Hello,

We sell children's toys through our own web shop and would like you to design a battery-powered dancing robot for ages three and up. It plays one tune and dances with both arms and both legs. Its eyes and hands light up, and in a dim room the hands should throw spots of coloured light. It must travel across a smooth floor rather than shake on the spot: a metre in 45 seconds, at 60 to 90 dance steps a minute, without falling over.

We plan 200,000 a year. The factory price should stay under US$7 without cells. To fit our carton it may be 210 mm tall, 200 mm wide and 85 mm deep at most, with the arms anywhere in their dance. With cells it may weigh up to 400 g. It runs at 4.5 V on ordinary AA cells (IEC LR6, up to 14.5 by 50.5 mm) and should play for two hours on a set.

Returns eat our margin. Most come from children who hold a limb while the toy runs, or who push an arm up by hand; neither may break anything. The rest is parcel damage, so it must survive falls of 0.85 m on any side.

It has to pass EN 71-1, EN IEC 62115 and ASTM F963. For us that means three things above all. No outside piece comes off under a 90 N pull. Where a driven limb leaves the body, no gap takes a 5 mm rod. The cells can only be reached with a tool, and the screw stays with its cover.

Our maker is a toy moulder with hand assembly. They mould one colour per shot and have no paint line. The robot should be white with one accent colour, which we want to change from season to season on the same tools.

Please send us a proposal.

Kind regards

**Design reasoning**

**What the toy has to withstand**

I estimate 290 g with cells, so the toy weighs 2.8 N. Dancing loads are therefore small. The hard cases are a held limb with the motor running, a 90 N pull on a hand, and a fall of 0.85 m, which brings 0.29 × 9.81 × 0.85 = 2.4 J. Two hours on AA cells limits the current. At about 0.5 A I count on roughly 1.5 Ah from alkaline cells, or three hours.

**One motor for four limbs**

A motor for the arms and another for the legs would make the dance freer. But a second 130-size motor adds 0.3 A. At 0.8 A the cells last 1.5 / 0.8 = 1.9 hours, which misses the target, and the price has to carry a second gear train. So one motor turns one crankshaft with a crank at each end. The rear crank swings both legs. The front one lifts a sliding yoke, which swings both arms.

**Crossing the floor without standing on one foot**

A walker must bring its weight over one foot. The ankles are at least 54 mm apart and a foot bears about 10 mm either side of its ankle, so with its weight about 100 mm up the trunk would have to lean at least atan(17 / 100) = 10° at every step. I let the legs swing sideways instead, with both feet always down.

Each leg is one acetal link, 65.4 mm from hip to ankle. The crank's throw is 4 mm at 24 mm from the hip, which gives asin(4 / 24) = 9.6° each way. The ankles swing freely, so the boots lie flat. Each sole has two axles with toothed 8 mm wheels that roll to the robot's left only. Pushed the other way, an axle drifts until its teeth meet pawls in the sole.

In one turn the boots push back 37 mm. After the play in the ratchets I count on 25 mm.

The outer faces of the wheels are 41 mm apart from front to back. Cells of 69 g lying 24 mm behind the seam move the balance back by 69 × 24 / 290 = 6 mm. That leaves about 18 mm to the rear edge of the wheels and 22 mm to the front.

**Cells, gears and motor in 85 mm**

Three cells lie side by side in the back. Two layers would push the door back by 14.6 mm and the depth from 73 to 88 mm, over the limit. The motor stands upright above the gears, so their case is only 18.2 mm deep and fits between the battery bay and the yoke.

**Gearing down to a dance step**

The motor gives 0.8 mN m at 9,000 rpm. A crown gear turns the drive through a right angle and three spur stages follow: 24/8 × 32/10 × 34/10 × 36/10 = 117.5. The crank turns at 77 rpm. At 60% efficiency it has 0.8 × 117.5 × 0.6 = 56 mN m.

Opening and closing the stance moves the trunk 4.2 mm up and down, which peaks at 2.8 N × 2.1 mm = 6 mN m. I allow 2 N on the yoke, or 8 mN m at the crank. An arm of about 18 g needs under 4 mN m at its shoulder. So the crank needs 14 of its 56 mN m and has ample torque for friction and weak cells. A worm would save stages, but at 30% efficiency it halves that torque.

The gears are acetal and nylon at module 0.5, and three of them turn on 2 mm steel pins. Outside the motor all bearings are moulded into the plastic pieces, because the price has no room for bought ones and the speeds are low where the loads are high.

**When a child holds on**

Judged by its current, the stalled motor gives about 3.2 mN m, or 226 mN m at the crank. On the output gear's 9 mm pitch radius that is 25 N. On teeth 3 mm wide, with a form factor of 0.25, it makes 25 / (3 × 0.5 × 0.25) = 67 MPa, too much for nylon.

So the output gear drives the shaft through six greased dogs with 30° ramps, under a spring of 14 to 17 N. They should slip at 60 to 80 mN m, which brings the teeth to 24 MPa at most. A collar on the shaft and a clip in a groove carry the spring's thrust, so no press fit has to.

The arms have a second release. An acetal lever snaps round each hollow shoulder journal, with two noses in shallow notches. It slips at about 80 mN m, so an arm can be pushed up by hand. A lug stops it after a quarter turn each way, so its wires can't be wound up.

**Closing the hips**

A swinging leg needs an opening in the pelvis. A curved shutter on the link and a lip inside the front shell close it to less than 5 mm, with 0.4 mm of play ahead of the link and behind it. The ends of the opening are also the hip's stops, 0.8° beyond the stroke.

**Spots of light from one lamp**

Each hand is a clear polycarbonate dome over a colour-cycling 5 mm LED. Lenses moulded behind 35 of its facets have a focal length of 13 mm, which is their distance from the lamp. Separate lenses or a turning ball would cost more pieces. The eyes are two blue LEDs on the board behind a diffuser, a striped mask and a smoked visor.

**Two colours without paint**

At 200,000 a year every plastic piece is injection moulded, with walls mostly of 1.3 to 1.5 mm and drafted faces. One colour per shot makes the belt, crown cap, ear caps and shoulder rings separate pieces. Soles and leg links are separate anyway and take the same colour, so a new season needs only new pellets. Shells, arms and boots are ABS, which is tough and takes cement. The antenna is the first thing to land in a fall on the head, so it is polypropylene and bends. Two posts stand 0.2 mm behind the eye mask and take a push on the face.

The accents are held by more than friction. The belt is heat-staked, the stems of the caps are caught between the shells behind washer-head screws, and the rings are cemented.

**Wires and assembly**

Bought parts are the motor with its capacitor, speaker, switch, LEDs, connectors, pins, clip and 41 screws. No wire ends in the front shell, so it comes off freely. Two wires run through each 7 mm shoulder bore. The battery's and the motor's plugs fit no other socket.

Contacts, switch, speaker and board go into the rear shell first. The gearbox follows with its legs on. The arms are laid in their half bearings under one keeper screw each, and the yoke goes over their pins. Ears, crown cap and the finished front shell close the body with five screws from behind. The same five open it for repair.

**Check against the brief**

*Size:* met, at 190 mm tall (of 210), about 178 mm wide (of 200) and about 73 mm deep (of 85) with an arm fully forward and the switch knob included.
*Mass:* met on paper, under 400 g. The estimate is 290 g, and a tally of the pieces as drawn gives 333 g, which would raise the weight and the energy of a fall by 15%; to be weighed.
*Supply:* met, 3 × 1.5 = 4.5 V from three AA cells. The thickest LR6 has 0.05 mm of room under the door's ribs, so these must be fitted to the first mouldings. *Two hours of play:* to be tested.
*Steps:* 77 a minute at the motor's rated load, but missed as it stands, because it runs faster under a lighter load on fresh cells. Its free speed is 9,000 / (1 - 0.8 / 3.2) = 12,000 rpm and the dance's 14 mN m take only 0.2 mN m from it, so even 4.5 V gives 12,000 × (1 - 0.2 / 3.2) / 117.5 = 96 a minute. The board must pulse the motor's supply to hold it near 77; to be tested. *Travel:* 25 mm × 77 / 60 = 32 mm/s, or a metre in 31 s; to be tested, as is falling over.
*Held or pushed limbs:* to be tested. The clutch depends on its grease: 17 N × 4.5 mm × tan(30° + friction angle) gives about 60 mN m at a friction of 0.15 and 80 at 0.3. What the stop lug bears when a child pushes on past it is still to be worked out.
*Falls:* to be tested.
*90 N pull:* to be tested. A pull outward and up on a hand, 63 mm from the outer bearing, bends the shoulder journal to 90 × 63 / 150 = 38 MPa, close to what ABS bears. The journal must grow from 12 to 14 mm, which makes it 90 × 63 / 253 = 22 MPa; bearings, lever and stop lug grow with it, the keeper screws move up, and the lever's slip has to be set anew. The leg links need the same sum for a pull on a boot.
*Gaps at driven limbs:* to be tested. At the hips about 4.5 mm stays open beside a link at the inner end of its swing, and behind the shoulders the gap widens from 0.7 to about 4 mm toward the back. Both are close to 5 mm, so play and tolerances must be added up before release, and the gaps narrowed if they reach it.
*Battery door:* met as drawn, with a captive screw: it takes a screwdriver, and the 2.3 mm thread can't slip through the door's 2 mm hole.
*Accent colour:* met, as every accent piece is moulded apart from the white ones.
*Tune and lights:* speaker and lamps are in the model; the tune and the spots in a dim room are to be tested.
*Other points of the three standards:* to be tested.
*Price:* not costed; quotes must show it under US$7 before the moulds are ordered. One motor, moulded bearings and no sensors serve it; 41 screws work against it.

Two weak spots stay open. The robot shuffles to its left only and never lifts a foot; the buyer has yet to say whether that will do. And the cells in its back leave less margin against tipping backward than forward; if it tips, the rear wheels must move back.

A third rules out release. The slot in each boot's top opens up to about 9 mm beside the link; the ankle has no drive of its own, but a test house may object, and the moving link can pinch a finger there. The link sweeps the slot's whole width, so the slot can't be narrower: a shutter on the link must keep a 5 mm rod out throughout the leg's swing.

Open points, none of them in the model below yet:
- Shutters for the boot slots, thicker journals, and the sums for the stop lug, the leg links and the gaps: no moulds are released without them.
- Pulsed motor supply: it holds up the board, not the moulds.

design.py (build123d, millimetres) builds the pieces and their assembly, and ends with product, the parts list, where each made piece names the folder of its shop programs. Part 1 of 3:

FILE: design.py
"""Dancing toy robot: one motor swings both arms and both legs, which side-step on one-way rollers; its eyes and hands are lit."""
import math
from bisect import bisect
from functools import cache
from itertools import accumulate

from build123d import *

# x runs to the robot's left, y backward, z up. side is -1 for a front half and 1 for a rear half; hand is 1 for left and -1 for right.

WALL, LIMB_WALL, BOX_WALL = 1.4, 1.3, 1.5
DRAFT, RIB_DRAFT = 1, 0.55

# Screw posts for 2.3 mm tapping screws
SCREW_D, PILOT, CLEAR = 2.3, 1.85, 2.5
BOSS_D, TUBE_D, WELL_D = 4.8, 6.8, 4.7
SPIGOT, SCREW_SEAT, PILOT_DEPTH = 1, 2.5, 7.5

# Trunk, in rows: height, half width, depth to the front, depth to the back, fullness
HIPS = ((45, 2, 2.5, 2.5, 2.2), (46, 11, 13, 11, 2.2), (49.5, 21.5, 20.5, 17, 2.3), (55, 30, 24.5, 21.5, 2.4), (61.5, 35.5, 26.5, 24, 2.5), (68, 38.3, 28, 25.5, 2.6),
        (73, 39.2, 28, 26, 2.6), (77.5, 38.2, 27.2, 26, 2.7), (80.5, 35.4, 27, 25.5, 2.7), (84, 35, 27, 25.5, 2.7), (95, 35, 27, 25.5, 2.7))
CHEST = ((85.4, 31, 23, 21.5, 2.8), (86.9, 37, 29, 26.8, 2.9), (89, 39, 31.4, 27.5, 3), (96, 40.2, 33.2, 28.5, 3), (104, 40.3, 33.6, 29, 3), (112, 40.3, 31.5, 28, 3.1),
         (120, 40.3, 26.5, 24, 3.3), (127, 40.3, 19, 18, 3.6), (131.5, 40, 11, 11, 4), (133.6, 38.5, 3, 3, 4))
BIB = ((100, 28, 28, 23, 2.6), (108, 32, 31, 25.5, 2.6), (116, 32, 30, 24.5, 2.6), (119, 32, 29, 24, 2.6), (121.5, 31.5, 26.3, 23, 2.6), (126, 29.5, 23.5, 21.5, 2.6),
       (129, 25.3, 21.8, 20.5, 2.5), (131.5, 24, 21, 20, 2.5), (139, 24, 21, 20, 2.5))
NECKLINE = ((0, 110), (10, 112.8, 40), (18.5, 116.7, 16), (28, 128), (34, 134.3), (34, 150))
NECKLINE_DRAFT = 4.5
RIDGE = ((0, 98), (1.2, 98), (1.2, 107), (0, 106.6))
CODPIECE_FACE = ((39, 12, 7, 7, 2.5), (42, 20, 16, 14, 2.5), (46, 25, 21, 18, 2.5), (52, 30, 24.7, 21.5, 2.5), (58, 34, 26.9, 24, 2.5), (64, 37, 28.3, 26, 2.6), (73, 39, 29.3, 27, 2.6))
CODPIECE = ((0, 42), (6, 42, 2), (12, 51, 10), (14, 66.5, 2), (10, 70.5), (0, 70.5))
CODPIECE_TOP, CODPIECE_RISE = ((0, 44.5), (4.5, 44.5), (9.3, 53, 10), (11, 66), (0, 66)), 0.8
CODPIECE_RIB = ((10.3, 56.3), (7.4, 56.2), (5.1, 48.1), (7.6, 48), (7.6, 49.1), (6.5, 49.1), (8.3, 55.1), (10.3, 55.2))
CODPIECE_TAB = ((4.3, 44.6), 1.3, 3)
CROTCH = ((0, 42), (6, 42, 2), (11, 49.5), (0, 49.5))  # its back
HIP_PANEL, HIP_PANEL_RISE = ((11, 52.5), (27, 58.3, 30), (42, 69), (42, 73.2), (29, 68.2, 40), (11, 64.5)), 0.7
HIP_BAND, HIP_BAND_RISE = ((9.5, 63), (42, 70.5), (42, 78.2), (32, 76.5, 30), (12.8, 74.6, 3), (9.5, 71.3)), 0.35
LEDGE, LEDGE_RISE = ((0, 118.3), (22.2, 118.3), (18.7, 121), (0, 121)), 0.5
STRAP_AT, STRAP, STRAP_TURN = (31.5, 117), (7.5, 10), -33
STRAP_SEAM_AT, STRAP_SEAM_L = (30.3, 115.8), 18.5
POCKET_AT, POCKET, POCKET_TURN, POCKET_LINES = (29.5, 96), (9, 14), -24, (1.2, 4.2)
PAD_RISE, RIB_RISE, RIB_W, LINE_W, LINE_DEPTH = 0.7, 1.2, 1, 0.7, 0.35

# Helmet, in rows: distance from the seam, half width, half height, half length of the straight top, height of the middle
HEAD_Z = 154.5
FACE = ((0, 36, 33, 0, HEAD_Z), (6, 35.8, 32.6, 0.5, HEAD_Z), (14, 35.2, 30.6, 2.5, 154.4), (21, 34.4, 27, 6, 154), (26, 33.6, 23.4, 9.5, 153.6), (29, 33, 22, 11, 153.5))
SKULL = ((0, 36, 33, 0, HEAD_Z), (6, 35.3, 32.4, 0, HEAD_Z), (14, 32.4, 29.7, 0, HEAD_Z), (22, 26.1, 24, 0, HEAD_Z), (28, 17.4, 16, 0, HEAD_Z), (31, 8.9, 8.2, 0, HEAD_Z), (31.8, 3, 2.8, 0, HEAD_Z))
DECK_Z = 184.7
CROWN, CROWN_RISE = (28, 30), 2.6
CROWN_PEG = (9, 0)  # it keys the cap in the seam
VISOR_Z, VISOR_OPENING, VISOR_SIZE = 153.5, (61.8, 39.6), (63, 41)
RIM_Y, VISOR_Y, MASK_Y = -29, -26, -20
VISOR_SAG, VISOR_BAND, PLATE = 3.4, 15, 1.2
VISOR_BLOCK = ((0, 14), (4, 14), (5, 20), (0, 20))
EYE_X, EYE, EYE_Z, STRIPE_PITCH, STRIPE = 14, (16, 23), 152.5, 2.3, 1
MASK_SCREW, MASK_SEAT_Y, MASK_PEG_X = (0, 176.8), -15.9, 26
EAR_Z, EAR, EAR_SEAT, EAR_X = 155, (23, 29), 36.2, 37.7
EAR_CAP_D, EAR_CAP_RISE, EAR_KEY = 21, 4.7, 5.5
EAR_PEG_DROP, STEM_D, STEM_END, CROWN_STEM = 9, 4.6, EAR_SEAT - WALL - 0.25, 3.6
ANTENNA = ((165, 35.3, 2.3, 4.2, 9.5), (170, 35.3, 3.4, 4.2, 9), (188, 33.8, 8.5, 2.6, 5.2), (189.5, 33.7, 8.8, 1.9, 3.8), (190, 33.7, 8.9, 0.9, 1.8))  # height, x, y, thickness, width
ANTENNA_FOOT, ANTENNA_FOOT_X = ((3.6, 166.3), 6.8, 7.6), 33.4  # trapped in a notch of the rear shell

# Belt, chest plate and buckle
BELT = ((0, 72), (7, 72.5), (10.5, 75.3, 4), (25, 78.3, 30), (42, 82.5), (42, 86.2), (0, 86.2))
BELT_T = 1.4
CHEST_PLATE = ((0, 84.2), (15, 85.3, 1), (16.8, 97.8, 0.8), (6, 97.8, 8), (0, 100))
CHEST_PLATE_FACE = ((82, 48, 31.3, 1, 2.6), (90, 48, 34, 1, 2.6), (102, 48, 35.2, 1, 2.6))
BUCKLE_Z, BUCKLE_D, BUCKLE_Y = 69.5, 16.4, -31.8
BUCKLE_SIDE = ((-20, 55), (-20, 73.7), (-29.5, 73.5), (-32.4, 69.6), (-32.4, 55))  # bevelled on top
BUTTON_Z, BUTTON_D, BUTTON_Y = 78.3, 8.4, -30
BELT_PEGS = ((-9, 94, -29.8, -33.2), (9, 94, -29.8, -33.2), (0, BUTTON_Z, -25, -28.4), (-24, 82.5, -19, -23.6), (24, 82.5, -19, -23.6))  # x, z, y of the seat inside and of the root
BELT_TAB, BELT_TAB_L, BACK_BAND_RISE = ((35.15, 83.8), 1, 2.6), 2, 1.7  # each end of the belt lies in a pocket of the rear shell's band
PEG_D, STAKE_D, STAKE_H = 2.4, 3.8, 0.8
PEG_LONGER = STAKE_H * (STAKE_D / PEG_D) ** 2

# Back
SHELL_SCREWS, SHELL_JOINT_Y = ((11.5, 177), (-11.5, 177), (33.8, 97), (-33.8, 97), (0, 51)), -14
PACK_Z, PACK, PACK_Y = 90.5, (61.4, 61.4), 33.3
BAY_Z, BAY, BAY_WALL_Y = 88, (56.4, 44.6), 15.2  # three IEC LR6 cells, 14.5 x 50.5
CELL_D, CELL_L, CELL_PITCH = 14.3, 50.3, 14.6
BAY_FLOOR_Y, DOOR_Y = BAY_WALL_Y + WALL, PACK_Y - WALL
CELL_Y = BAY_FLOOR_Y + CELL_D / 2 + 0.05
DOOR_SCREW, DOOR_SEAT_Y, DOOR_LUG_Y, DOOR_TAB_X = (0, 114.4), PACK_Y - 2, PACK_Y - 3.4, 14
DOOR_LUG = (0, DOOR_SCREW[1] - 1.2)
CONTACT_T, CONTACT_X, CONTACT_H, CONTACT_W = 0.3, 28, 14.8, 11.4
EYELET_D, EYELET_H, EYELET_DROP = 3.6, 0.7, BAY_FLOOR_Y + CONTACT_H - CELL_Y  # on each cell's axis: it meets the plus pip, or centres the spring, whose end coil is soldered round it
PLUS_X = CONTACT_X - CONTACT_T - EYELET_H
COIL_D, COIL_WIRE, COIL_FREE, COIL_L = 4.9, 0.45, 7.5, 2 * PLUS_X + EYELET_H - CELL_L  # 3.2 N on the shortest cell, 5.1 N on the longest, and no set when solid
TAIL, BARB = (4.4, 2, 5), (11.8, 0.24, 1.8)  # off the contact's middle, width, length; below its top, height, length
SWITCH_AT, SWITCH_Y, SWITCH_HOLES, SWITCH_TRAVEL = (16, 115.7), 27.2, 15, 3
SPEAKER_Z, SPEAKER_D, SPEAKER_Y, SPEAKER_RIM, SPEAKER_SCREW_R = 156, 27, 21.3, 2.5, 16.2
BOARD_Z, BOARD, BOARD_R, BOARD_Y, BOARD_T, BOARD_SCREW_X = 158.5, (45, 27), 2, 5.6, 1.6, 18.8
EYE_LAMP_X, WIRE_D = 8, 0.8
SOCKETS = {"Battery": (16.5, -9), "Motor": (0, -9), "Speaker": (0, 9), "Left hand": (15, 9), "Right hand": (-15, 9)}  # on the board
XH_2, PH_3, PH_2 = (7.4, 5.75, 7, 9.8), (7.9, 4.5, 6, 8), (5.9, 4.5, 6, 8)  # JST headers: length, width, height, height with the plug; the battery's and the motor's plugs fit no other
WIRE_POSTS = ((-27.4, 76), (-24.2, 78.3), (-27.4, 80.6), (-9.2, 102), (-5, 100.3))  # the black battery lead is laid between them

# Arms, in rows of circles: x, height over the shoulder axis, tilt, radius
SHOULDER_Z, SHOULDER_X = 115, 41
SHOULDER = ((40.6, 0.5, 0, 14.8), (41.5, 0.7, 0.5, 16.3), (43, 0.7, 3.5, 16.9), (46, 0.6, 10.5, 17.4), (48.8, 0, 16, 17.5), (51.7, -0.8, 20, 17.5), (54.6, -1.9, 24.5, 17.1),
            (56, -2.7, 27, 16.1), (57, -3.2, 28, 13.5), (57.8, -3.6, 28, 8), (58.1, -3.8, 28, 2))
SHOULDER_LEANS = (-30, -20, -10, 0, 0, 0, 12, 40, 70, 68, 50)  # of the skin at each circle
RING_X, RING_TILT, RING_BORE, RING_D, RING_W, RING_WEDGE = 48.8, 16, 35.2, 40.6, 5.8, 3.2
UPPER_ARM_AT, UPPER_ARM_TILT = (52.2, -7), 46
UPPER_ARM = ((0, 10.5), (4, 10), (5.6, 9), (6.2, 8), (16.5, 8))  # along, radius
FOREARM = ((62.4, -17.7, 46, 8.7), (64.7, -20.9, 57, 10.3), (67, -24.4, 68, 11.8), (68.7, -28.2, 77, 13.3), (69.7, -32.1, 82, 14.2), (70.2, -36.1, 83.5, 14.6), (70.5, -40.1, 83.5, 14.8),
           (70.9, -44, 83, 15))
FOREARM_BAND, BAND_RISE = slice(2, 5), 0.45
ELBOW_RING = 1.3
CUFF_AT, CUFF_TILT = (71.4, -48), 7
CUFF = ((0, 0), (14, 0), (16.6, 0.2), (17.3, 1), (17.5, 3.2), (18.4, 3.7), (18.4, 4.6), (15.8, 6.4), (14, 8), (0, 8))  # radius, height
DOME_D, DOME_RISE, DOME_FLANGE, DOME_FLANGE_T, CUFF_LIP = 29.4, 11.2, 32, 1.3, 1.3
DOME_R = ((DOME_D / 2) ** 2 + (DOME_RISE + CUFF_LIP) ** 2) / (2 * (DOME_RISE + CUFF_LIP)) - 0.1
DOME_FLATS = 30.6  # across two flats of the flange, which key it in the cuff
DOME_RINGS = ((0, 1), (19, 6), (37, 12), (55, 16), (73, 16))  # angle from the tip, facets
DOME_WALL, LENS_R, LENS_T = 1.3, 7.6, 2.2  # in PC a focal length of 13 mm, which is a lens's distance from the lamp
ARM_BUTTON_AT, ARM_BUTTON_D = (69.3, -33.5), 11.5
JOURNAL_D, JOURNAL_BORE, JOURNAL_X, LIP_D, LIP_T, FLANGE_D, FLANGE_X, FLANGE_T = 12, 7, 21.9, 14.5, 1.2, 17, 26.6, 1.6
BEARING_X, BEARING_T = FLANGE_X + FLANGE_T + 0.9, 1.4  # the inner bearing; the shell's wall is the outer one; both are greased
LEVER, LEVER_PIN_D, LEVER_PIN_X, LEVER_X, LEVER_T = 12, 4, 15.9, JOURNAL_X + LIP_T + 0.1, 3.3
JAW_T, JAW_WRAP, NOTCH, NOTCH_SLOPE = 1.4, 118, 0.4, 40  # the lever's jaws let the arm slip at 80 mN m, which is 8 N on the pin
LUG_X, LUG, KEEPER_Z, KEEPER_Y = 34.1, (6, 2, 8), SHOULDER_Z + 8.4, -4.2  # length, half width and reach of the lug that stops the arm a quarter turn each way
ARM_SCREWS = (((50.8, 6.5), -6.5), ((66.8, -24.5), -2.5))  # place, and y of the joint
LAMP_UP = 8.5
ARM_FORWARD = 9

# Boots, in rows: height, toe, heel, half width outward, half width inward, fullness
BOOT = ((6, -33.4, 27, 19.5, 19.5, 3.3), (11, -33.2, 26.9, 19.4, 19.4, 3.3), (13.5, -31.4, 26.7, 19.3, 19.2, 3.2), (16, -25, 26.5, 19.2, 19, 3), (19, -18, 26.2, 19.1, 18.8, 2.8),
        (24, -13.7, 25.6, 18.7, 18.3, 2.6), (31, -11, 24.5, 17.6, 17.4, 2.5), (37, -8.3, 23.2, 16.2, 16.6, 2.5), (43, -5.8, 21.8, 13.8, 15.8, 2.5), (54, -3, 19.5, 9.6, 14.3, 2.5))
TOE_CAP = ((-32.4, 10, 14, 3, 2.3), (-31, 6.5, 17.5, 9, 2.3), (-28, 3.3, 20.5, 13.8, 2.3), (-21.5, 0, 24, 17.1, 2.3), (-14, -2, 26, 17.7, 2.3), (-6, -1, 25, 16, 2.3), (0, 4, 20, 11, 2.3))  # y, bottom, top, half width, fullness
BOOT_Y, BOOT_RIM_Z, HEEL_NOTCH = 3, 7, (16.6, 8.8)  # behind that y the rim is raised clear of the wheels
MOUTH_Z, MOUTH_SLOPE = 46, {1: 13, -1: 22}
COLLAR = ((-15, 37.5), (-3, 37.5, 3), (6, 41, 6), (30, 38), (30, 60), (-15, 60))
SHIN_PLATES = (((-5, 22), (-5, 36, 9), (21, 36.5, 5), (22.5, 22)), ((-1.5, 21.5), (-1.5, 33.6, 8), (19.5, 34, 6), (21, 21.5)), ((1.8, 21), (1.8, 31.2, 7), (18, 31.6, 6), (19.2, 21)))
TONGUE_FOOT, TONGUE_TOP, TONGUE_RUNGS = (-15.6, 24, 5.4), (-10.3, 38.7, 2.7), 5  # y, z, half width
LACING, RAIL_W = (26.8, 37.7, 0.7), 1  # the sunk panel between the tongue's rails: from, to, depth
UPPER_TONGUE, UPPER_TONGUE_RISE = ((-1, 35.8), (2.8, 36.2), (4.8, 39.8), (3.3, 50), (-1, 50)), 1.8
TOE_WELT, TOE_WELT_RISE = ((-40, 12.2), (-14.6, 11.6, 6), (-13.6, 22), (-15, 22), (-16, 13, 4.6), (-40, 13.6)), 0.5
ANKLE_DISC_AT, ANKLE_DISC_D, ANKLE_DISC_X = (10, 19.6), 19.4, {1: 23.4, -1: 22}
BOOT_SCREWS, BOOT_JOINT_X = ((-4.8, 28.5), (17.3, 32)), 6
SOLE_Z, SOLE_FLOOR, SOLE_PLAY = 1.5, 2.8, 0.25
SOLE_SIDE = ((-40, 13), (-29, 13), (-27, 10.5, 3), (-22.5, 8.4, 6), (-12, 9.2, 10), (3, 9.2), (20.6, 9.2, 8.5), (20.6, 21, 3), (40, 22))  # top of the rim: y, z
SOLE_FRONT = ((0, 10.3), (5, 10.5, 10), (11.5, 12.6, 7), (18, 8.8), (30, 8.8))  # top of the rim at the toe: x, z
SOLE_SCREWS_Y, SOLE_BOSS_Z, SOLE_SEAT, LUG_H = (-26, 21), 9.4, 1.3, 4.8
ROLLER_X, ROLLER_Y, WHEEL_D, WHEEL_W, AXLE_L = 10.5, 0.8, 8, 3, 41
STUB_SWEEP, STUB_ROOM = 6, 0.6  # a notch beside each wheel lets the stub of its gate pass
# The rollers run toward +x only. Pushed the other way, an axle drifts along its seats until the wheels' teeth meet the pawls
RATCHET_TEETH, RATCHET_D, RATCHET_ROOT_D, RATCHET_W, DRIFT, PAWL_GAP = 8, 6.6, 5.4, 1.6, 0.7, 0.25
PIN_D, SHUFFLE = 2, 25  # of the 37 mm that the boots push back in one turn of the crank, that much is left after the ratchets' play

# Legs: one link each, of T section. The ankles swing freely
HIP_X, HIP_Z, LEG, ANKLE_Z = 17.5, 85, 65.4, 20
LEG_SPREAD, LEAN, OVERRUN = 16, (5.5, 24), 0.8  # a link's mean angle from the plumb line; its angles in the boot at the ankle's stops; from the stroke's ends to the hip's stops
LINK_Y, SHANK_W, SHANK_T, SPINE_W, SPINE_T, KNEE = 7.8, 10.4, 3, 3.2, 9.6, 36
SHUTTER_R, SHUTTER_ANGLE, GAP_PLAY, GUARD_ARC = 33.6, 17, 0.4, ((6.2, 81.8), 33.6)  # they leave no opening at the hip that takes a 5 mm rod
SLOTTED_ARM_W, SLOTTED_ARM_T = 12.5, 2.6
HIP_PIN_D, HIP_PEG_D, HIP_EYE_D, HIP_EYE_L = 6, 3.4, 11, 11
BARREL_D, BARREL_L, TRUNNION_D, SEAT_T, PLAY = 7.6, 17.4, 5.4, 1.4, 0.25

# Gearbox: 8:24, 10:32, 10:34 and 10:36 give 117.5:1, so 9000 rpm turn the cranks at 77 rpm
MODULE, PINION_TEETH, SMALL_TEETH, CROWN_TEETH, SECOND_TEETH, THIRD_TEETH, OUTPUT_TEETH = 0.5, 8, 10, 24, 32, 34, 36
SHIFT, BACKLASH = 0.3, 0.1
BOX_Y, BOX_ROOM, BOX_HALF = -7, 7.6, 10.1
BOX_FACE = BOX_ROOM + BOX_WALL
CRANK_Z, THROW, CRANK_D, CRANK_T, CRANK_HUB_D, CRANK_HUB_L, CRANK_PIN_D, CRANK_PIN_L = 68.5, 4, 14, 2.6, 6, 3, 5.5, 5.8
SHAFT_D, SHAFT_FLATS, CRANK_LEAD = 3, 2.5, 150  # the shaft's hexagons set the arms' crank that far ahead of the legs'
HIP_REACH = math.hypot(HIP_X, HIP_Z - CRANK_Z)
LEG_SWING = math.degrees(math.asin(THROW / HIP_REACH))
THIRD_Z = CRANK_Z + MODULE * (SMALL_TEETH + OUTPUT_TEETH) / 2
SECOND_Z = THIRD_Z + MODULE * (SMALL_TEETH + THIRD_TEETH) / 2
CROWN_Z = SECOND_Z + MODULE * (SMALL_TEETH + SECOND_TEETH) / 2
MOTOR_Z, MOTOR_CAN, MOTOR_BOSS_D, MOTOR_SHAFT_L = CROWN_Z + 14, (20.1, 15.1, 25), 6.15, 9.5  # FA-130
TAB_X, TAB_Z, TAB_L = 4.2, MOTOR_Z + MOTOR_CAN[2] - 2.5, 2.7
CRANK_Y = BOX_FACE + 0.2
SHAFT_L, SHAFT_POINT = 2 * (CRANK_Y + CRANK_T) - 0.4, 0.3
CROWN_SPAN, SECOND_SPAN, THIRD_SPAN = (0.6, 2.8, 4.1, 7.55), (0.8, 4.4, 6.4), (-3.2, 1.2, 3.2)  # along the pin: start, both faces of the wheel, and the crown's end
GEAR_GATE_R, GATE_LUG_W = 3.1, 1.4  # the gears are gated outside the bosses that they run against, the crown on a lug of its hub
CROWN_R, HUB_D, PINION_L, GEAR_PIN_L, GEAR_PIN_Y = (5.9, 6.8), 4.2, 4.5, 16, 1
OUTPUT_FROM, OUTPUT_TO, DOGS, DOG_H, DOG_SLOPE, DOG_R = -2.6, 0.4, 6, 0.5, 30, (3.6, 5.4)
SPRING_D, SPRING_WIRE, SPRING_FREE = 4.4, 0.6, 7.4
CRANK_STOP_Y, SHAFT_COLLAR_D, SHAFT_COLLAR_T = CRANK_Y - CRANK_HUB_L, 4.6, 0.8
CLIP_GROOVE_D, CLIP_D, CLIP_T, CLIP_MOUTH, CLIP_ROOM = 1.9, 4.5, 0.5, 1.6, 0.15  # DIN 6799, and the room between it and the clutch hub
SPRING_L = CRANK_STOP_Y - SHAFT_COLLAR_T - OUTPUT_TO
BOX_SCREWS = tuple((hand * 14.6, z) for z in (75, 98, 132) for hand in (1, -1))
MOUNT_SCREWS = ((23, 98), (-23, 98))
YOKE_Y, YOKE_T, YOKE_POSTS, YOKE_POST_D = BOX_Y - CRANK_Y - CRANK_T - 0.2, 2.6, (83, 110), 4.6
FORK_X, FORK_T, FORK_H, FORK_FLARE, YOKE_CORNER_Z = 17.7, 2.4, 10, 1.3, 116
FORK_Z = {hand: SHOULDER_Z + hand * LEVER * math.sin(math.radians(ARM_FORWARD)) for hand in (1, -1)}

CRANK_ANGLE, BOOT_ROLL = 45, {1: 9, -1: 0}


def tan(degrees):
    return math.tan(math.radians(degrees))


def polar(length, degrees, centre=(0, 0)):
    return centre[0] + length * math.cos(math.radians(degrees)), centre[1] + length * math.sin(math.radians(degrees))


def bearing(start, end):
    return math.degrees(math.atan2(end[1] - start[1], end[0] - start[0]))


def spot(axis, along, u, v):
    """A point at u, v across an axis: (y, z) for x, (x, z) for y, (x, y) for z."""
    return Vector({"x": (along, u, v), "y": (u, along, v), "z": (u, v, along)}[axis])


def both(half):
    """A symmetric outline from its right half, which starts on the middle line."""
    return [*half, *((-p[0], *p[1:]) for p in reversed(half) if p[0])]


def flip(points, hand):
    return [(hand * p[0], *p[1:]) for p in points]


def rect(at, w, h, r=0, turn=0):
    return [(*polar(math.hypot(w, h) / 2, turn + bearing((0, 0), (a * w, b * h)), at), r) for a, b in ((-1, -1), (1, -1), (1, 1), (-1, 1))]


def outline(points, axis, along, inset=0):
    """A closed wire through corners (u, v) or (u, v, radius), drawn in by inset."""
    corners = [Vector(p[0], p[1]) for p in points]
    sense = math.copysign(1, sum(a.cross(b).Z for a, b in zip(corners, corners[1:] + corners[:1])))
    place, runs = lambda p: spot(axis, along, p.X, p.Y), []
    for k, corner in enumerate(corners):
        a, b = (corner - corners[k - 1]).normalized(), (corners[(k + 1) % len(corners)] - corner).normalized()
        corner += Vector(-a.Y - b.Y, a.X + b.X) * (sense * inset / (1 + a.dot(b)))
        turn = math.atan2(a.cross(b).Z, a.dot(b))
        if len(points[k]) < 3 or not points[k][2]:
            runs.append([place(corner)])
            continue
        r = max(points[k][2] - inset * sense * math.copysign(1, turn), 0.1)
        reach, bulge = r * math.tan(abs(turn) / 2), r * (1 / math.cos(turn / 2) - 1)
        runs.append([place(corner - a * reach), place(corner + (b - a).normalized() * bulge), place(corner + b * reach)])
    edges = []
    for run, following in zip(runs, runs[1:] + runs[:1]):
        edges += [Edge.make_three_point_arc(*run)] if len(run) == 3 else []
        edges += [Edge.make_line(run[-1], following[0])] if (following[0] - run[-1]).length > 1e-4 else []
    return Wire(edges)


def prism(points, axis, start, end, draft=DRAFT, inset=0):
    """An outline extruded from start to end; it narrows by the draft, or widens if that is negative."""
    if not draft:
        return Solid.extrude(Face(outline(points, axis, start, inset)), spot(axis, end - start, 0, 0))
    return Solid.make_loft([outline(points, axis, start, inset), outline(points, axis, end, inset + abs(end - start) * tan(draft))], ruled=True)


def peg(at, d, axis, start, end, draft=DRAFT):
    """A round post or hole, d across at start."""
    length, plane = abs(end - start), Plane(spot(axis, start, *at), z_dir=spot(axis, end - start, 0, 0))
    return Solid.make_cone(d / 2, d / 2 - length * tan(draft), length, plane) if draft else Solid.make_cylinder(d / 2, length, plane)


def slab(x0, x1, y0, y1, z0, z1):
    return Solid.make_box(abs(x1 - x0), abs(y1 - y0), abs(z1 - z0), Plane((min(x0, x1), min(y0, y1), min(z0, z1))))


def turned(profile, plane=Plane.XY):
    """A profile of (radius, height) or (radius, height, corner radius), revolved about the plane's normal."""
    return Solid.revolve(Face(outline(profile, "y", 0)), 360, Axis.Z).transform_shape(plane.reverse_transform)


def even(rows, count=24):
    """Rows at even steps, on curves that pass through the given ones and never overshoot them."""
    steps = [math.hypot(b[0] - a[0], max(abs(v - u) for u, v in zip(a[1:], b[1:]))) for a, b in zip(rows, rows[1:])]
    rates = [[(v - u) / h for u, v in zip(a, b)] for a, b, h in zip(rows, rows[1:], steps)]
    slopes = [rates[0], *([2 * p * q / (p + q) if p * q > 0 else 0 for p, q in zip(a, b)] for a, b in zip(rates, rates[1:])), rates[-1]]
    out = []
    for i in range(count):
        s, k = i * sum(steps) / (count - 1), 0
        while k < len(steps) - 1 and s > steps[k]:
            s, k = s - steps[k], k + 1
        t, h = s / steps[k], steps[k]
        out.append([(1 + 2 * t) * (1 - t) ** 2 * a + t * (1 - t) ** 2 * h * p + t * t * (3 - 2 * t) * b + t * t * (t - 1) * h * q for a, b, p, q in zip(rows[k], rows[k + 1], slopes[k], slopes[k + 1])])
    return out


def grown(rows, by, ways):
    """Rows moved outward by a wall's thickness; ways tells which way each size after the first grows."""
    out = []
    for k, row in enumerate(rows):
        a, b = rows[max(k - 1, 0)], rows[min(k + 1, len(rows) - 1)]
        slopes = [way * (b[i] - a[i]) / (b[0] - a[0]) for i, way in enumerate(ways, 1)]
        shift = -by * sum(s / math.hypot(1, s) for s in slopes) / len(ways)
        sizes = [row[i] + way * (by * math.hypot(1, s) + s * shift) for i, (way, s) in enumerate(zip(ways, slopes), 1)]
        out.append([row[0] + shift, *sizes, *row[len(ways) + 1:]])
    return out


def arch(place, a0, a1, deep, n, past):
    """Half a full ellipse from a0 to a1, leaning in from its base for draft. With past, the base lies that far behind the seam."""
    half, deep = (a1 - a0) / 2, deep + past
    lean = min(tan(1.5) * deep, 0.3 * half)
    turns = [k * math.pi / 400 for k in range(401)]
    rises = [math.sin(t) ** (2 / n) if 0 < k < 400 else 0 for k, t in enumerate(turns)]
    fine = [place(a0 + half + (half - lean * r) * math.copysign(abs(math.cos(t)) ** (2 / n), math.cos(t)), deep * r - past) for t, r in zip(turns, rises)]
    run = [0, *accumulate((b - a).length for a, b in zip(fine, fine[1:]))]
    marks = [(bisect(run, run[-1] * k / 12) - 1, run[-1] * k / 12) for k in range(1, 12)]
    points = [fine[0], *(fine[i] + (fine[i + 1] - fine[i]) * ((s - run[i]) / (run[i + 1] - run[i])) for i, s in marks), fine[-1]]
    ways = [(place(-lean, way * deep) - place(0, 0)).normalized() * (run[-1] / 12) for way in (1, -1)]
    return Wire([Edge.make_spline(points, ways, parameters=list(range(13)), scale=False), Edge.make_line(points[-1], points[0])])


def oval(y, half, high, straight, z):
    """A section of the helmet: an ellipse, drawn apart by a straight top and bottom."""
    points = []
    for k in range(32):
        c, s = polar(1, 270 + k * 360 / 32)
        x, a = high / abs(s) * abs(c) * half / high if abs(s) > 1e-9 else math.inf, half - straight
        if x <= straight:
            reach = 1 / abs(s)
        else:
            p, q = (half * c / a) ** 2 + s * s, half * abs(c) * straight / a ** 2
            reach = (q + math.sqrt(q * q - p * ((straight / a) ** 2 - 1))) / p
        points.append(Vector(half * c * reach, y, z + high * s * reach))
    return Wire([Edge.make_spline(points, periodic=True, parameters=list(range(33)))])


def fan(rows, by=0):
    """A limb through tilted circles."""
    circles = [Wire.make_circle(r + by, Plane((x, 0, z), x_dir=(0, 1, 0), z_dir=(math.cos(math.radians(tilt)), 0, -math.sin(math.radians(tilt))))) for x, z, tilt, r in rows]
    return Solid.make_loft(circles)


def screw_boss(at, axis, joint, way, inside):
    """The short post that a screw cuts into, cored down to the wall; its tip is a spigot past the joint."""
    return (peg(at, BOSS_D, axis, joint - way * SPIGOT, way * 40, -DRAFT) - peg(at, PILOT + 0.1, axis, joint - way * (SPIGOT + 0.1), joint + way * PILOT_DEPTH, 0.8)) & inside


def screw_tube(at, axis, joint, way, inside):
    """The hollow post of the other half, which reaches across the seam to the joint."""
    return (peg(at, TUBE_D, axis, joint, way * 40, -RIB_DRAFT) & inside) + peg(at, TUBE_D, axis, joint, 0, -RIB_DRAFT)


def screw_well(at, axis, joint, way):
    """The funnelled socket for the spigot, the clearance hole and the well for the screw's head."""
    socket = [peg(at, BOSS_D + 0.2, axis, joint - way, joint + way * SPIGOT, 0), peg(at, BOSS_D + 1, axis, joint - way * 0.1, joint + way * 0.5, 45)]
    return peg(at, CLEAR, axis, joint, joint + way * 3, 0).fuse(*socket, peg(at, WELL_D, axis, joint + way * SCREW_SEAT, way * 40, -RIB_DRAFT))


def swept(pivot, sides, angles, along):
    """The outline that a straight bar sweeps about a pivot. sides: its two edges, off its middle; angles: the way it points at either end of its swing."""
    edges = [[polar(side, angle + 90, polar(s, angle, pivot)) for s in along] for side, angle in zip(sides, angles)]
    return edges[0] + edges[1][::-1]


# ---------------------------------------------------------------- helmet and trunk

@cache
def trunk_half(rows, side, by=0, past=0):
    rows = grown([(z, half, front if side < 0 else back, n) for z, half, front, back, n in even(rows, 26)], by, (1, 1))
    return Solid.make_loft([arch(lambda x, d: Vector(x, side * d, z), -half, half, deep, n, past) for z, half, deep, n in rows])


@cache
def helmet(side, by=0, past=0):
    rows = even(FACE if side < 0 else SKULL, 14)
    if side < 0:
        ends = rows[0][0] - past, rows[-1][0] + min(by, 0)
        rows = [(ends[0] + (ends[1] - ends[0]) * k / (len(rows) - 1), *row[1:]) for k, row in enumerate(rows)]
        rows = [(row[0], row[1] + by, row[2] + by * (1 + 0.5 * (k / len(rows)) ** 2), *row[3:]) for k, row in enumerate(rows)]
    else:
        rows = grown(rows, by, (1, 1))
        rows[0][0] = -past
    return Solid.make_loft([oval(side * row[0], *row[1:]) for row in rows])


def neckline(side, by=0):
    return prism(both(NECKLINE), "y", -side * 2, side * 40, -NECKLINE_DRAFT, by)


def deck(side, by=0):
    """What is cut off the helmet for the crown cap."""
    return prism(rect((0, DECK_Z + 5), 60, 10), "y", 4 * side * by, side * 25, -RIB_DRAFT, by)


def ear_boss(side, hand, by=0, past=0):
    half = prism([(hand * x, side * y) for x, y in ((20, -past), (EAR_SEAT + by, -past), (EAR_SEAT + by - 15 * tan(RIB_DRAFT), 15), (20, 15))], "z", EAR_Z - 20, EAR_Z + 20, 0)
    return prism(ear_outline(), "x", hand * 26, hand * 40, 0, -by) & half


def pack(by=0, past=0):
    with BuildPart() as body:
        add(prism(rect((0, PACK_Z), *PACK, 5), "y", -past, PACK_Y + by, DRAFT, -by))
        if not by:
            fillet(body.faces().sort_by(Axis.Y)[-1].edges(), 1)
    return body.part


@cache
def trunk_skin(side, by=0, past=0):
    """Half of the helmet and trunk as one solid; with a negative by, the room inside."""
    with BuildPart() as skin:
        add(trunk_half(CHEST, side, by, past))
        add(neckline(side, by), mode=Mode.SUBTRACT)
        add(trunk_half(HIPS, side, by, past))
        add(trunk_half(BIB, side, by, past))
        codpiece = prism(both(CODPIECE if side < 0 else CROTCH), "y", -side * past, side * 40, DRAFT, -by) & trunk_half(CODPIECE_FACE, side, by, past)
        add(codpiece - peg((0, BUCKLE_Z), BUCKLE_D + 0.7 - 2 * by, "y", 5, -40, -DRAFT))
        add(helmet(side, by, past) - deck(side, by))
        add([ear_boss(side, hand, by, past) for hand in (1, -1)])
        if side > 0:
            add(pack(by, past))
    return skin.part


def relief(points, rows, side, rise, inset=0):
    """A raised panel that follows the trunk."""
    return prism(points, "y", 0, side * 40, DRAFT, inset) & trunk_half(rows, side, rise)


def stadium(at, w, h):
    return rect(at, w, h, min(w, h) / 2)


def shell_fittings(side, inside):
    """The shoulders' inner bearings with their gussets and stops, the rib under the crown, and the screw posts."""
    rib = lambda x, z, wide, high, start: prism(rect((x, z), wide, high), "y", side * start, side * 35, -RIB_DRAFT)
    ribs = [rib(0, DECK_Z - CROWN_STEM + PLAY + 1.5, 9, 3, 0)]
    for hand in (1, -1):
        stop_z, clear = SHOULDER_Z + LUG[1] + 0.9, JOURNAL_D / 2 + 0.7
        ribs += [rib(hand * BEARING_X, SHOULDER_Z + 1.5, BEARING_T, 25, 0), rib(hand * (BEARING_X + 6), SHOULDER_Z - LUG[2] - 1.7, 12, 1.2, 0),
                 rib(hand * (BEARING_X + 6), stop_z, 12, 1.6, clear - 0.8), rib(hand * LUG_X, stop_z + 8, 1.2, 16, clear)]
    return [part & inside for part in ribs] + [(screw_boss if side < 0 else screw_tube)(at, "y", SHELL_JOINT_Y, side, inside) for at in SHELL_SCREWS]


def leg_gap(hand, edge, start, end, by=0):
    """What a link sweeps in the pelvis between the hip's stops, from its inner edge to that one."""
    stops = [LEG_SPREAD + way * (LEG_SWING + OVERRUN) - 90 for way in (-1, 1)]
    return prism(flip(swept((HIP_X, HIP_Z), (-SHANK_W / 2, edge), stops, (22, 45)), hand), "y", start, end, RIB_DRAFT, -by)


LINK_STEPS = ((SPINE_W - SHANK_W / 2, SPINE_T), (SHANK_W / 2, SHANK_T))  # outer edge and depth of the link's spine, and of its blade


def leg_gaps():
    return [leg_gap(hand, edge, -1, LINK_Y + deep / 2 + GAP_PLAY, 0.08) for hand in (1, -1) for edge, deep in LINK_STEPS]


def leg_guard(hand, inside):
    """A lip of the front shell that closes the leg's gap in front of the link."""
    (spine, spine_t), (blade, blade_t) = LINK_STEPS
    (x, z), r = GUARD_ARC
    ahead = lambda deep: LINK_Y - deep / 2 - GAP_PLAY
    with BuildPart() as guard:
        add(leg_gap(hand, blade, -12, ahead(blade_t), 0.02))
        add(leg_gap(hand, spine, 10, ahead(spine_t), 0.15), mode=Mode.SUBTRACT)
        add(peg((hand * x, z), 2 * r - 0.4, "y", -13, 10, -DRAFT), mode=Mode.SUBTRACT)
    return (guard.part & trunk_half(HIPS, 1, -0.05, 0.5)) + (guard.part & inside & slab(-50, 50, 0, -20, 40, 70))


def seam_holes(wider=0):
    """Half in each shell: the shoulder bearings, and the holes for the stems and pegs of the ears and the crown cap."""
    holes = [peg((0, 0), STEM_D + 0.2 + wider, "z", DECK_Z - 5, DECK_Z + 1, 0), peg(CROWN_PEG, PEG_D + 0.2 + wider, "z", DECK_Z - 2 * WALL, DECK_Z + 1, 0)]
    for hand in (1, -1):
        holes += [peg((0, SHOULDER_Z), JOURNAL_D + 0.3 + wider, "x", hand * (BEARING_X - 2), hand * 42, 0), peg((0, EAR_Z), STEM_D + 0.2 + wider, "x", hand * 32, hand * 38, 0),
                  peg((0, EAR_Z - EAR_PEG_DROP), PEG_D + 0.2 + wider, "x", hand * 31, hand * 38, 0)]
    return holes


def make_front_shell():
    inside = trunk_skin(-1, -WALL / 2, 2)
    with BuildPart() as shell:
        add(trunk_skin(-1))
        # armour: breast ridge, collar ledge, straps on their seams, pockets, hip panels and codpiece
        add([relief(both(RIDGE), CHEST, -1, 0.4), relief(both(LEDGE), BIB, -1, LEDGE_RISE, -0.3)])
        line = lambda at, long, turn, hand: prism(flip(rect(at, long, LINE_W, 0, turn), hand), "y", -10, -40, -RIB_DRAFT, 0.1)
        for hand in (1, -1):
            add(line(STRAP_SEAM_AT, STRAP_SEAM_L, STRAP_TURN, hand) - trunk_half(CHEST, -1, -LINE_DEPTH, 1), mode=Mode.SUBTRACT)
            add(relief(flip(rect(STRAP_AT, *STRAP, 1, STRAP_TURN), hand), CHEST, -1, PAD_RISE, -0.4))
            add([relief(flip(rect(polar(k * 2.8, STRAP_TURN, STRAP_AT), RIB_W, STRAP[1] - 1, 0, STRAP_TURN), hand), CHEST, -1, RIB_RISE, -0.3) for k in (1, -1)])
            lines = [line(polar(up, POCKET_TURN + 90, POCKET_AT), POCKET[0] + 2, POCKET_TURN, hand) for up in POCKET_LINES]
            add(relief(flip(rect(POCKET_AT, *POCKET, 1.5, POCKET_TURN), hand), CHEST, -1, PAD_RISE, -0.3).cut(*lines))
            slats = polar(3.2, POCKET_TURN - 90, POCKET_AT)
            add([relief(flip(rect(polar(k * 2, POCKET_TURN, slats), RIB_W, 5.5, 0, POCKET_TURN), hand), CHEST, -1, RIB_RISE, -0.3) for k in (-1.5, -0.5, 0.5, 1.5)])
            add(relief(flip(HIP_BAND, hand), HIPS, -1, HIP_BAND_RISE))
            add(relief(flip(HIP_PANEL, hand), HIPS, -1, HIP_PANEL_RISE))
        add(relief(both(CODPIECE_TOP), CODPIECE_FACE, -1, CODPIECE_RISE) - peg((0, BUCKLE_Z), BUCKLE_D + 2.6, "y", 5, -40, -DRAFT))
        add([relief(flip(rib, hand), CODPIECE_FACE, -1, CODPIECE_RISE + 0.7, -0.35) for hand in (1, -1) for rib in (CODPIECE_RIB, rect(*CODPIECE_TAB, 0, -35))])
        # line over the brow
        add(prism(rect((0, 180), LINE_W, 10), "y", -15.5, -27.5, -DRAFT) - helmet(-1, -LINE_DEPTH, 1), mode=Mode.SUBTRACT)
        add(trunk_skin(-1, -WALL, 1), mode=Mode.SUBTRACT)
        # rim and seat of the visor
        add(prism(stadium((0, VISOR_Z), *VISOR_SIZE), "y", VISOR_Y, RIM_Y + 0.5, 3, -1))
        add(prism(stadium((0, VISOR_Z), *VISOR_OPENING), "y", VISOR_Y + 1, RIM_Y - 1, -2, 0.1), mode=Mode.SUBTRACT)
        # posts and bearings
        add(shell_fittings(-1, inside))
        add([leg_guard(hand, inside) for hand in (1, -1)])
        add((peg(MASK_SCREW, BOSS_D, "y", MASK_SEAT_Y, -30, -DRAFT) - peg(MASK_SCREW, PILOT, "y", -15, -31, 0)) & inside)
        add([peg((x, z), BOSS_D, "y", y, -36, -DRAFT) & inside for x, z, y, _ in BELT_PEGS])
        add(prism(stadium((0, VISOR_Z), *VISOR_SIZE), "y", VISOR_Y, MASK_Y + PLATE + 0.1, -DRAFT, -0.1), mode=Mode.SUBTRACT)
        add([peg((x, z), PEG_D + 0.2, "y", y + 1, -40, 0) for x, z, y, _ in BELT_PEGS], mode=Mode.SUBTRACT)
        add(seam_holes() + [belt_tab(hand, 0.06, -13) for hand in (1, -1)], mode=Mode.SUBTRACT)
    return shell.part


def contact_places():
    """Each battery contact: the end of the bay that it lies at, its height, and how many cells it touches."""
    return [(1, BAY_Z + CELL_PITCH, 1), (-1, BAY_Z + CELL_PITCH / 2, 2), (1, BAY_Z - CELL_PITCH / 2, 2), (-1, BAY_Z - CELL_PITCH, 1)]


def bay():
    """The battery bay, with the guides that hold the contacts."""
    with BuildPart() as room:
        add(prism(rect((0, BAY_Z), *BAY), "y", PACK_Y + 1, BAY_FLOOR_Y, RIB_DRAFT))
        for end, z, cells in contact_places():
            half, slot = (CONTACT_W + (cells - 1) * CELL_PITCH) / 2 + 0.15, CONTACT_X - CONTACT_T - 0.3
            for way in (1, -1):
                guide = [(CONTACT_X + 1, half + 2.4), (CONTACT_X + 1, half), (slot, half), (slot, half - 1.2), (CONTACT_X - 1.7, half - 1.2), (CONTACT_X - 1.7, half + 2.4)]
                add(prism([(end * x, z + way * v) for x, v in guide], "y", BAY_FLOOR_Y - 1, DOOR_Y, RIB_DRAFT), mode=Mode.SUBTRACT)
        for way in (1, -1):
            add(prism(rect((0, BAY_Z + way * CELL_PITCH / 2), 36, 1.6), "y", BAY_FLOOR_Y - 1, BAY_FLOOR_Y + 3.5, 1), mode=Mode.SUBTRACT)
    return room.part


def door_recesses():
    bottom = BAY_Z - BAY[1] / 2
    tabs = [prism(rect((hand * DOOR_TAB_X, bottom - 0.4), 8.4, 2.8), "y", PACK_Y + 1, DOOR_Y - 1.7, 0) for hand in (1, -1)]
    return [prism(rect(DOOR_LUG, 9.5, 10.9, 3), "y", DOOR_LUG_Y, PACK_Y + 1, -DRAFT), *tabs]

HIP_PIVOTS = ((HIP_X, HIP_Z), (-HIP_X, HIP_Z))


def belt_tab(hand, by=0, root=-7):
    return prism(flip(rect(*BELT_TAB), hand), "y", BELT_TAB_L + 2 * by, root, -RIB_DRAFT, -by)


def antenna_notch(wider=0):
    (y, z), deep, high = ANTENNA_FOOT
    return prism(rect((ANTENNA_FOOT_X + 2, z + 0.5), 4.6 + wider, high + 1.6 + wider), "y", -1, y + deep / 2 + PLAY + wider / 2, RIB_DRAFT)


def switch_screws():
    return [(SWITCH_AT[0] + way * SWITCH_HOLES / 2, SWITCH_AT[1]) for way in (1, -1)]


def make_rear_shell():
    inside = trunk_skin(1, -WALL / 2, 2)
    post = lambda at, y, d=BOSS_D, pilot=PILOT, deep=11: (peg(at, d, "y", y, 40, -DRAFT) - peg(at, pilot + 0.1, "y", y - 0.1, y + deep, RIB_DRAFT)) & inside
    with BuildPart() as shell:
        add(trunk_skin(1))
        for hand in (1, -1):
            add(relief(flip(HIP_BAND, hand), HIPS, 1, HIP_BAND_RISE))
            add(relief(flip(HIP_PANEL, hand), HIPS, 1, HIP_PANEL_RISE))
        add(relief(rect((0, 83.6), 84, 5.2), HIPS, 1, BACK_BAND_RISE))
        add(trunk_skin(1, -WALL, 1), mode=Mode.SUBTRACT)
        add(shell_fittings(1, inside))
        # posts of the screws that keep the arms in their bearings until the front shell is on
        for at in ((LUG_X, KEEPER_Z), (-LUG_X, KEEPER_Z)):
            add((peg(at, BOSS_D - 0.6, "y", KEEPER_Y, 30, -RIB_DRAFT) & inside) + peg(at, BOSS_D - 0.6, "y", KEEPER_Y, 0, -RIB_DRAFT))
            add(peg(at, PILOT + 0.1, "y", KEEPER_Y - 0.1, 13, RIB_DRAFT), mode=Mode.SUBTRACT)
        # a rib behind the right lever keeps it on its journal, as the bottom of its fork does the left one
        keeper = prism(rect((-LEVER_X - LEVER_T / 2, SHOULDER_Z), 0.9, 15), "y", LEVER, 35, -RIB_DRAFT) & inside
        add(keeper - peg((0, SHOULDER_Z), 2 * LEVER + LEVER_PIN_D + 1.2, "x", 0, -SHOULDER_X, 0))
        # speaker seat, posts for the board, cross-ribbed posts that reach across the seam and back the eye mask
        speaker = (0, SPEAKER_Z)
        seat = peg(speaker, SPEAKER_D + 2.6, "y", SPEAKER_Y - SPEAKER_RIM + 0.3, 40, -DRAFT) - peg(speaker, SPEAKER_D - 2, "y", SPEAKER_Y - 5, 41)
        add(seat & inside)
        add([post((0, SPEAKER_Z + way * SPEAKER_SCREW_R), SPEAKER_Y - SPEAKER_RIM) for way in (1, -1)])
        add([peg((0, SPEAKER_Z + way * SPEAKER_SCREW_R), PILOT, "y", SPEAKER_Y - 5, SPEAKER_Y + 2, 0) for way in (1, -1)], mode=Mode.SUBTRACT)
        add(peg(speaker, SPEAKER_D + 0.2, "y", SPEAKER_Y, SPEAKER_Y - 5, 0), mode=Mode.SUBTRACT)
        add([post((hand * BOARD_SCREW_X, BOARD_Z), BOARD_Y, deep=18.5) for hand in (1, -1)])
        ribs = [prism(rect((hand * MASK_PEG_X, VISOR_Z - 7), 5, 1.2, 0, turn), "y", MASK_Y + PLATE + 0.2, 35, -RIB_DRAFT) for hand in (1, -1) for turn in (0, 90)]
        add([(rib & inside) + rib.split(Plane.XZ) for rib in ribs])
        add([prism(stadium((0, SPEAKER_Z + k * 3.4), 20 - 2.5 * k * k, 1.5), "y", 26, 35, -DRAFT) for k in range(-2, 3)], mode=Mode.SUBTRACT)
        # battery bay, with the pegs that enter the hip pins and the gearbox posts on its wall
        add(prism(rect((0, BAY_Z), BAY[0] + 2.6, BAY[1] + 3), "y", PACK_Y - 0.5, BAY_WALL_Y, RIB_DRAFT))
        add([prism(rect((math.copysign(BAY[0] / 2 + 2, x), z), 2, 4.8), "y", BAY_WALL_Y + 0.5, 30, -RIB_DRAFT) & inside for x, z in SHELL_SCREWS[2:4]])
        add(prism(rect(DOOR_LUG, 12.2, 13.6, 4.3), "y", PACK_Y - 0.5, DOOR_LUG_Y - 1.2))
        add(prism(stadium((0, DOOR_SCREW[1] - 2), BOSS_D, BOSS_D + 4), "y", DOOR_LUG_Y - 6, DOOR_LUG_Y, -DRAFT))
        collar = BAY_WALL_Y - LINK_Y - HIP_EYE_L / 2 - 0.2
        hip_peg = [(0, -0.5), (HIP_EYE_D / 2, -0.5), (HIP_EYE_D / 2 - 0.1, collar), (HIP_PEG_D / 2, collar), (HIP_PEG_D / 2, collar + 2.2), (HIP_PEG_D / 2 - 0.8, collar + 3.2), (0, collar + 3.2)]
        add([turned(hip_peg, Plane((x, BAY_WALL_Y, z), z_dir=(0, -1, 0))) for x, z in HIP_PIVOTS])
        add([peg(at, BOSS_D, "y", BOX_Y + BOX_FACE, BAY_WALL_Y + 0.5, -DRAFT) for at in MOUNT_SCREWS])
        add([peg(at, 2, "y", BAY_WALL_Y - 3.6, BAY_WALL_Y + 0.5, -DRAFT) for at in WIRE_POSTS])
        add([post(at, SWITCH_Y, 4.2, 1.6) for at in switch_screws()])
        add([bay(), *door_recesses()], mode=Mode.SUBTRACT)
        add([peg(at, PILOT + 0.1, "y", 1.8, BAY_WALL_Y, RIB_DRAFT) for at in MOUNT_SCREWS] + [peg(DOOR_SCREW, PILOT - 0.05, "y", DOOR_LUG_Y - 7, PACK_Y, -RIB_DRAFT)], mode=Mode.SUBTRACT)
        add(prism(rect(SWITCH_AT, 4.2 + SWITCH_TRAVEL, 4), "y", DOOR_Y - 1, PACK_Y + 1, 0), mode=Mode.SUBTRACT)
        add([peg(at, 1.55, "y", DOOR_Y - 1, DOOR_Y + 0.5, 0) for at in switch_screws()], mode=Mode.SUBTRACT)
        tails = [(end * (CONTACT_X - 0.5), z + end * TAIL[0]) for end, z, cells in contact_places() if cells == 1]
        add([prism(rect(at, 1, 2.6), "y", BAY_WALL_Y - 1, BAY_FLOOR_Y + 0.01, 0) for at in tails], mode=Mode.SUBTRACT)
        add([screw_well(at, "y", SHELL_JOINT_Y, 1) for at in SHELL_SCREWS] + seam_holes() + [antenna_notch(), belt_tab(1, 0.08, -1), belt_tab(-1, 0.08, -1)], mode=Mode.SUBTRACT)
        add(leg_gaps(), mode=Mode.SUBTRACT)
    return shell.part


def make_battery_door():
    bottom = BAY_Z - BAY[1] / 2
    with BuildPart() as door:
        add(prism(rect((0, BAY_Z), BAY[0] - 0.5, BAY[1] - 0.5, 0.6), "y", DOOR_Y, PACK_Y, 1))
        add([prism(rect(DOOR_LUG, 9, 10.4, 2.8), "y", DOOR_Y, PACK_Y, 1), peg(DOOR_SCREW, TUBE_D, "y", DOOR_Y, DOOR_LUG_Y)])
        for hand in (1, -1):
            add(prism(rect((hand * DOOR_TAB_X, bottom - 1), 8, 5.4), "y", DOOR_Y, DOOR_Y - 1.2, 1))
            add(prism(rect((hand * DOOR_TAB_X, bottom - 0.5), 8, 2), "y", DOOR_Y, PACK_Y, 1))
        # two ribs keep the cells down; they clear the thickest LR6
        add([prism(stadium((hand * DOOR_TAB_X, BAY_Z), 0.9, 2 * CELL_PITCH + 6), "y", DOOR_Y, BAY_FLOOR_Y + CELL_PITCH - 0.05, 2) for hand in (1, -1)])
        add([prism(stadium((0, BAY_Z + 12 + 2.4 * k), 14, 1.2), "y", PACK_Y - 0.4, PACK_Y + 1, 0) for k in range(3)], mode=Mode.SUBTRACT)
        # the hole is narrower than the thread, which keeps the waisted screw in the door
        add([peg(DOOR_SCREW, SCREW_D - 0.3, "y", DOOR_LUG_Y - 1, PACK_Y, 0), peg(DOOR_SCREW, WELL_D, "y", DOOR_SEAT_Y, PACK_Y + 1, -DRAFT)], mode=Mode.SUBTRACT)
    return door.part


def stake(at, root, seat, staked):
    """A peg along y, as moulded, or with its end melted down to a head on its seat."""
    if not staked:
        return peg(at, PEG_D, "y", root, seat + PEG_LONGER, RIB_DRAFT)
    return peg(at, PEG_D, "y", root, seat, RIB_DRAFT) + peg(at, STAKE_D, "y", seat, seat + STAKE_H, 0)


def make_belt(staked=True):
    """Belt, chest plate and buckle. Its five pegs are moulded long and staked inside the front shell."""
    with BuildPart() as belt:
        add(relief(both(BELT), HIPS, -1, BELT_T, -0.2))
        add(relief(both(CHEST_PLATE), CHEST_PLATE_FACE, -1, 0, -0.3))
        add(peg((0, BUCKLE_Z), BUCKLE_D, "y", -22, -40) & Solid.make_sphere(17, Plane((0, BUCKLE_Y + 17, BUCKLE_Z)), -90, 90) & prism(BUCKLE_SIDE, "x", -15, 15, 0))
        button = [(0, 0), (BUTTON_D / 2, 0), (BUTTON_D / 2 - 0.2, 3, 0.7), (2.6, 3, 0.4), (2.2, 2.3), (1.8, 3.4, 1.2), (0, 3.4)]
        add(turned(button, Plane((0, BUTTON_Y + 3, BUTTON_Z), z_dir=(0, -1, 0))))
        add([trunk_half(HIPS, -1, 0.06, 0.3), trunk_half(CHEST, -1, 0.06, 0.3), relief(both(RIDGE), CHEST, -1, 0.5, -0.1)], mode=Mode.SUBTRACT)
        add([stake((x, z), root, seat, staked) for x, z, seat, root in BELT_PEGS] + [belt_tab(1), belt_tab(-1)])
    return belt.part


def visor_face(back=0):
    """What lies behind the visor's curved front, or behind a surface that far back from it."""
    high, front = VISOR_SIZE[1] / 2, VISOR_Y + back - 0.2
    radius = (high ** 2 + VISOR_SAG ** 2) / (2 * VISOR_SAG)
    return peg((front + radius, 0), 2 * radius, "x", -40, 40, 0)


def make_visor():
    size = stadium((0, 0), *VISOR_SIZE)
    with BuildPart() as visor:
        add(prism(size, "y", MASK_Y, VISOR_Y))
        add(prism(size, "y", MASK_Y, VISOR_Y - 1, -DRAFT, PLATE) - visor_face(0.4), mode=Mode.SUBTRACT)
        add([prism(size, "y", MASK_Y, VISOR_Y) & slab(-40, 40, -40, 0, way * VISOR_BAND, way * 30) & visor_face(0.1) for way in (1, -1)])
        add(prism(both(VISOR_BLOCK), "y", VISOR_Y + 4.2, VISOR_Y + 0.2, 3))
        add(prism(size, "y", MASK_Y + 1, VISOR_Y, DRAFT, PLATE) & visor_face(0.4 + PLATE), mode=Mode.SUBTRACT)
    return visor.part


def eye_oval(hand, start, end, by=0):
    plane = Plane((hand * EYE_X, start, EYE_Z - VISOR_Z), x_dir=(0, 0, 1), z_dir=(0, 1, 0))
    return Solid.extrude(Face(Wire([Edge.make_ellipse(EYE[1] / 2 + by, EYE[0] / 2 + by, plane)])), (0, end - start, 0))


def make_eye_mask(staked=True):
    """Its two pegs are moulded long and staked over the diffuser. The eyes' stripes are bars across their windows."""
    back, top, screw = MASK_Y + PLATE, VISOR_SIZE[1] / 2, (MASK_SCREW[0], MASK_SCREW[1] - VISOR_Z)
    bracket = [(back, top - 1.5), (MASK_SEAT_Y + PLATE, top - 1.2, 0.8), (MASK_SEAT_Y + PLATE, screw[1] + 2.6), (MASK_SEAT_Y, screw[1] + 2.7), (MASK_SEAT_Y, top + 0.1), (back, top)]
    with BuildPart() as mask:
        add(prism(stadium((0, 0), *VISOR_SIZE), "y", back, MASK_Y, 1))
        add(prism(bracket, "x", -3, 3, 0))
        bars = [slab(-30, 30, MASK_Y - 2, back + 2, z - STRIPE / 2, z + STRIPE / 2) for z in (EYE_Z - VISOR_Z + k * STRIPE_PITCH for k in range(-4, 5))]
        add([eye_oval(hand, MASK_Y - 1, back + 1).cut(*bars) for hand in (1, -1)], mode=Mode.SUBTRACT)
        add([stake((hand * MASK_PEG_X, 0), back, back + PLATE, staked) for hand in (1, -1)])
        add(peg(screw, CLEAR, "y", MASK_Y, MASK_SEAT_Y + 2, 0), mode=Mode.SUBTRACT)
    return mask.part


def make_diffuser():
    back = MASK_Y + PLATE
    with BuildPart() as diffuser:
        add([eye_oval(hand, back, back + PLATE, 1) for hand in (1, -1)])
        add(prism(stadium((0, 0), 2 * MASK_PEG_X + 6, 6), "y", back, back + PLATE, 0))
        add([peg((hand * MASK_PEG_X, 0), PEG_D + 0.2, "y", back - 1, back + 3, 0) for hand in (1, -1)], mode=Mode.SUBTRACT)
    return diffuser.part


def cap_profile(radius, land, rise, by=0):
    """A shallow dome on a short upright land."""
    with BuildSketch(Plane.XZ) as section:
        with BuildLine():
            Polyline((0, rise + by), (0, -1), (radius + by + 0.05, -1), (radius + by - 0.05, land))
            RadiusArc((radius + by - 0.05, land), (0, rise + by), -((radius + by) ** 2 + (rise + by - land) ** 2) / (2 * (rise + by - land)))
        make_face()
    return section.sketch


def make_crown_cap():
    with BuildPart() as cap:
        revolve(cap_profile(CROWN[0] / 2, 0.95, CROWN_RISE + 0.3), Axis.Z)
        scale(by=(1, CROWN[1] / CROWN[0], 1))
        add(slab(-20, 20, -20, 20, -2, 0), mode=Mode.SUBTRACT)
        add(prism(stadium((4, 2), 1.4, 9), "z", CROWN_RISE - 0.6, 5, -3), mode=Mode.SUBTRACT)
        add([peg((0, 0), STEM_D, "z", 0.5, -CROWN_STEM, 0), peg(CROWN_PEG, PEG_D, "z", 0.5, -WALL - PLAY, 0)])
        add(peg((0, 0), PILOT, "z", -5, 2, 0), mode=Mode.SUBTRACT)
    return cap.part


def ear_outline():
    return rect((0, EAR_Z), *EAR, 10.5)


def ear_plate():
    with BuildPart() as plate:
        add(prism(ear_outline(), "x", EAR_SEAT, EAR_X, 0))
        fillet(plate.faces().sort_by(Axis.X)[-1].edges(), 0.9)
        add(peg((0, EAR_Z - EAR_PEG_DROP), PEG_D, "x", EAR_SEAT, STEM_END, 0))
        add([peg((0, EAR_Z), STEM_D + 0.2, "x", 30, 40, 0), peg((0, EAR_Z + EAR_KEY), 2.3, "x", 30, 40, 0)], mode=Mode.SUBTRACT)
    return plate.part


def make_ear_base():
    return ear_plate().mirror(Plane.YZ)


def make_antenna_ear():
    with BuildPart() as ear:
        add(Solid.make_loft([outline(rect((x, y), thick, wide, 0.45 * thick), "z", z) for z, x, y, thick, wide in ANTENNA], ruled=True))
        add([prism(rect((4.2 + 0.55 * k, 171.5 + 2 * k), 4, 0.8), "x", 36.9 - 0.27 * k, 39, 0) for k in range(5)], mode=Mode.SUBTRACT)
        add(slab(20, EAR_SEAT, -20, 20, EAR_Z, EAR_Z + EAR[1] / 2 + 0.15), mode=Mode.SUBTRACT)
        add([ear_plate(), prism(rect(*ANTENNA_FOOT, 0.5), "x", EAR_SEAT + 0.3, ANTENNA_FOOT_X)])
    return ear.part
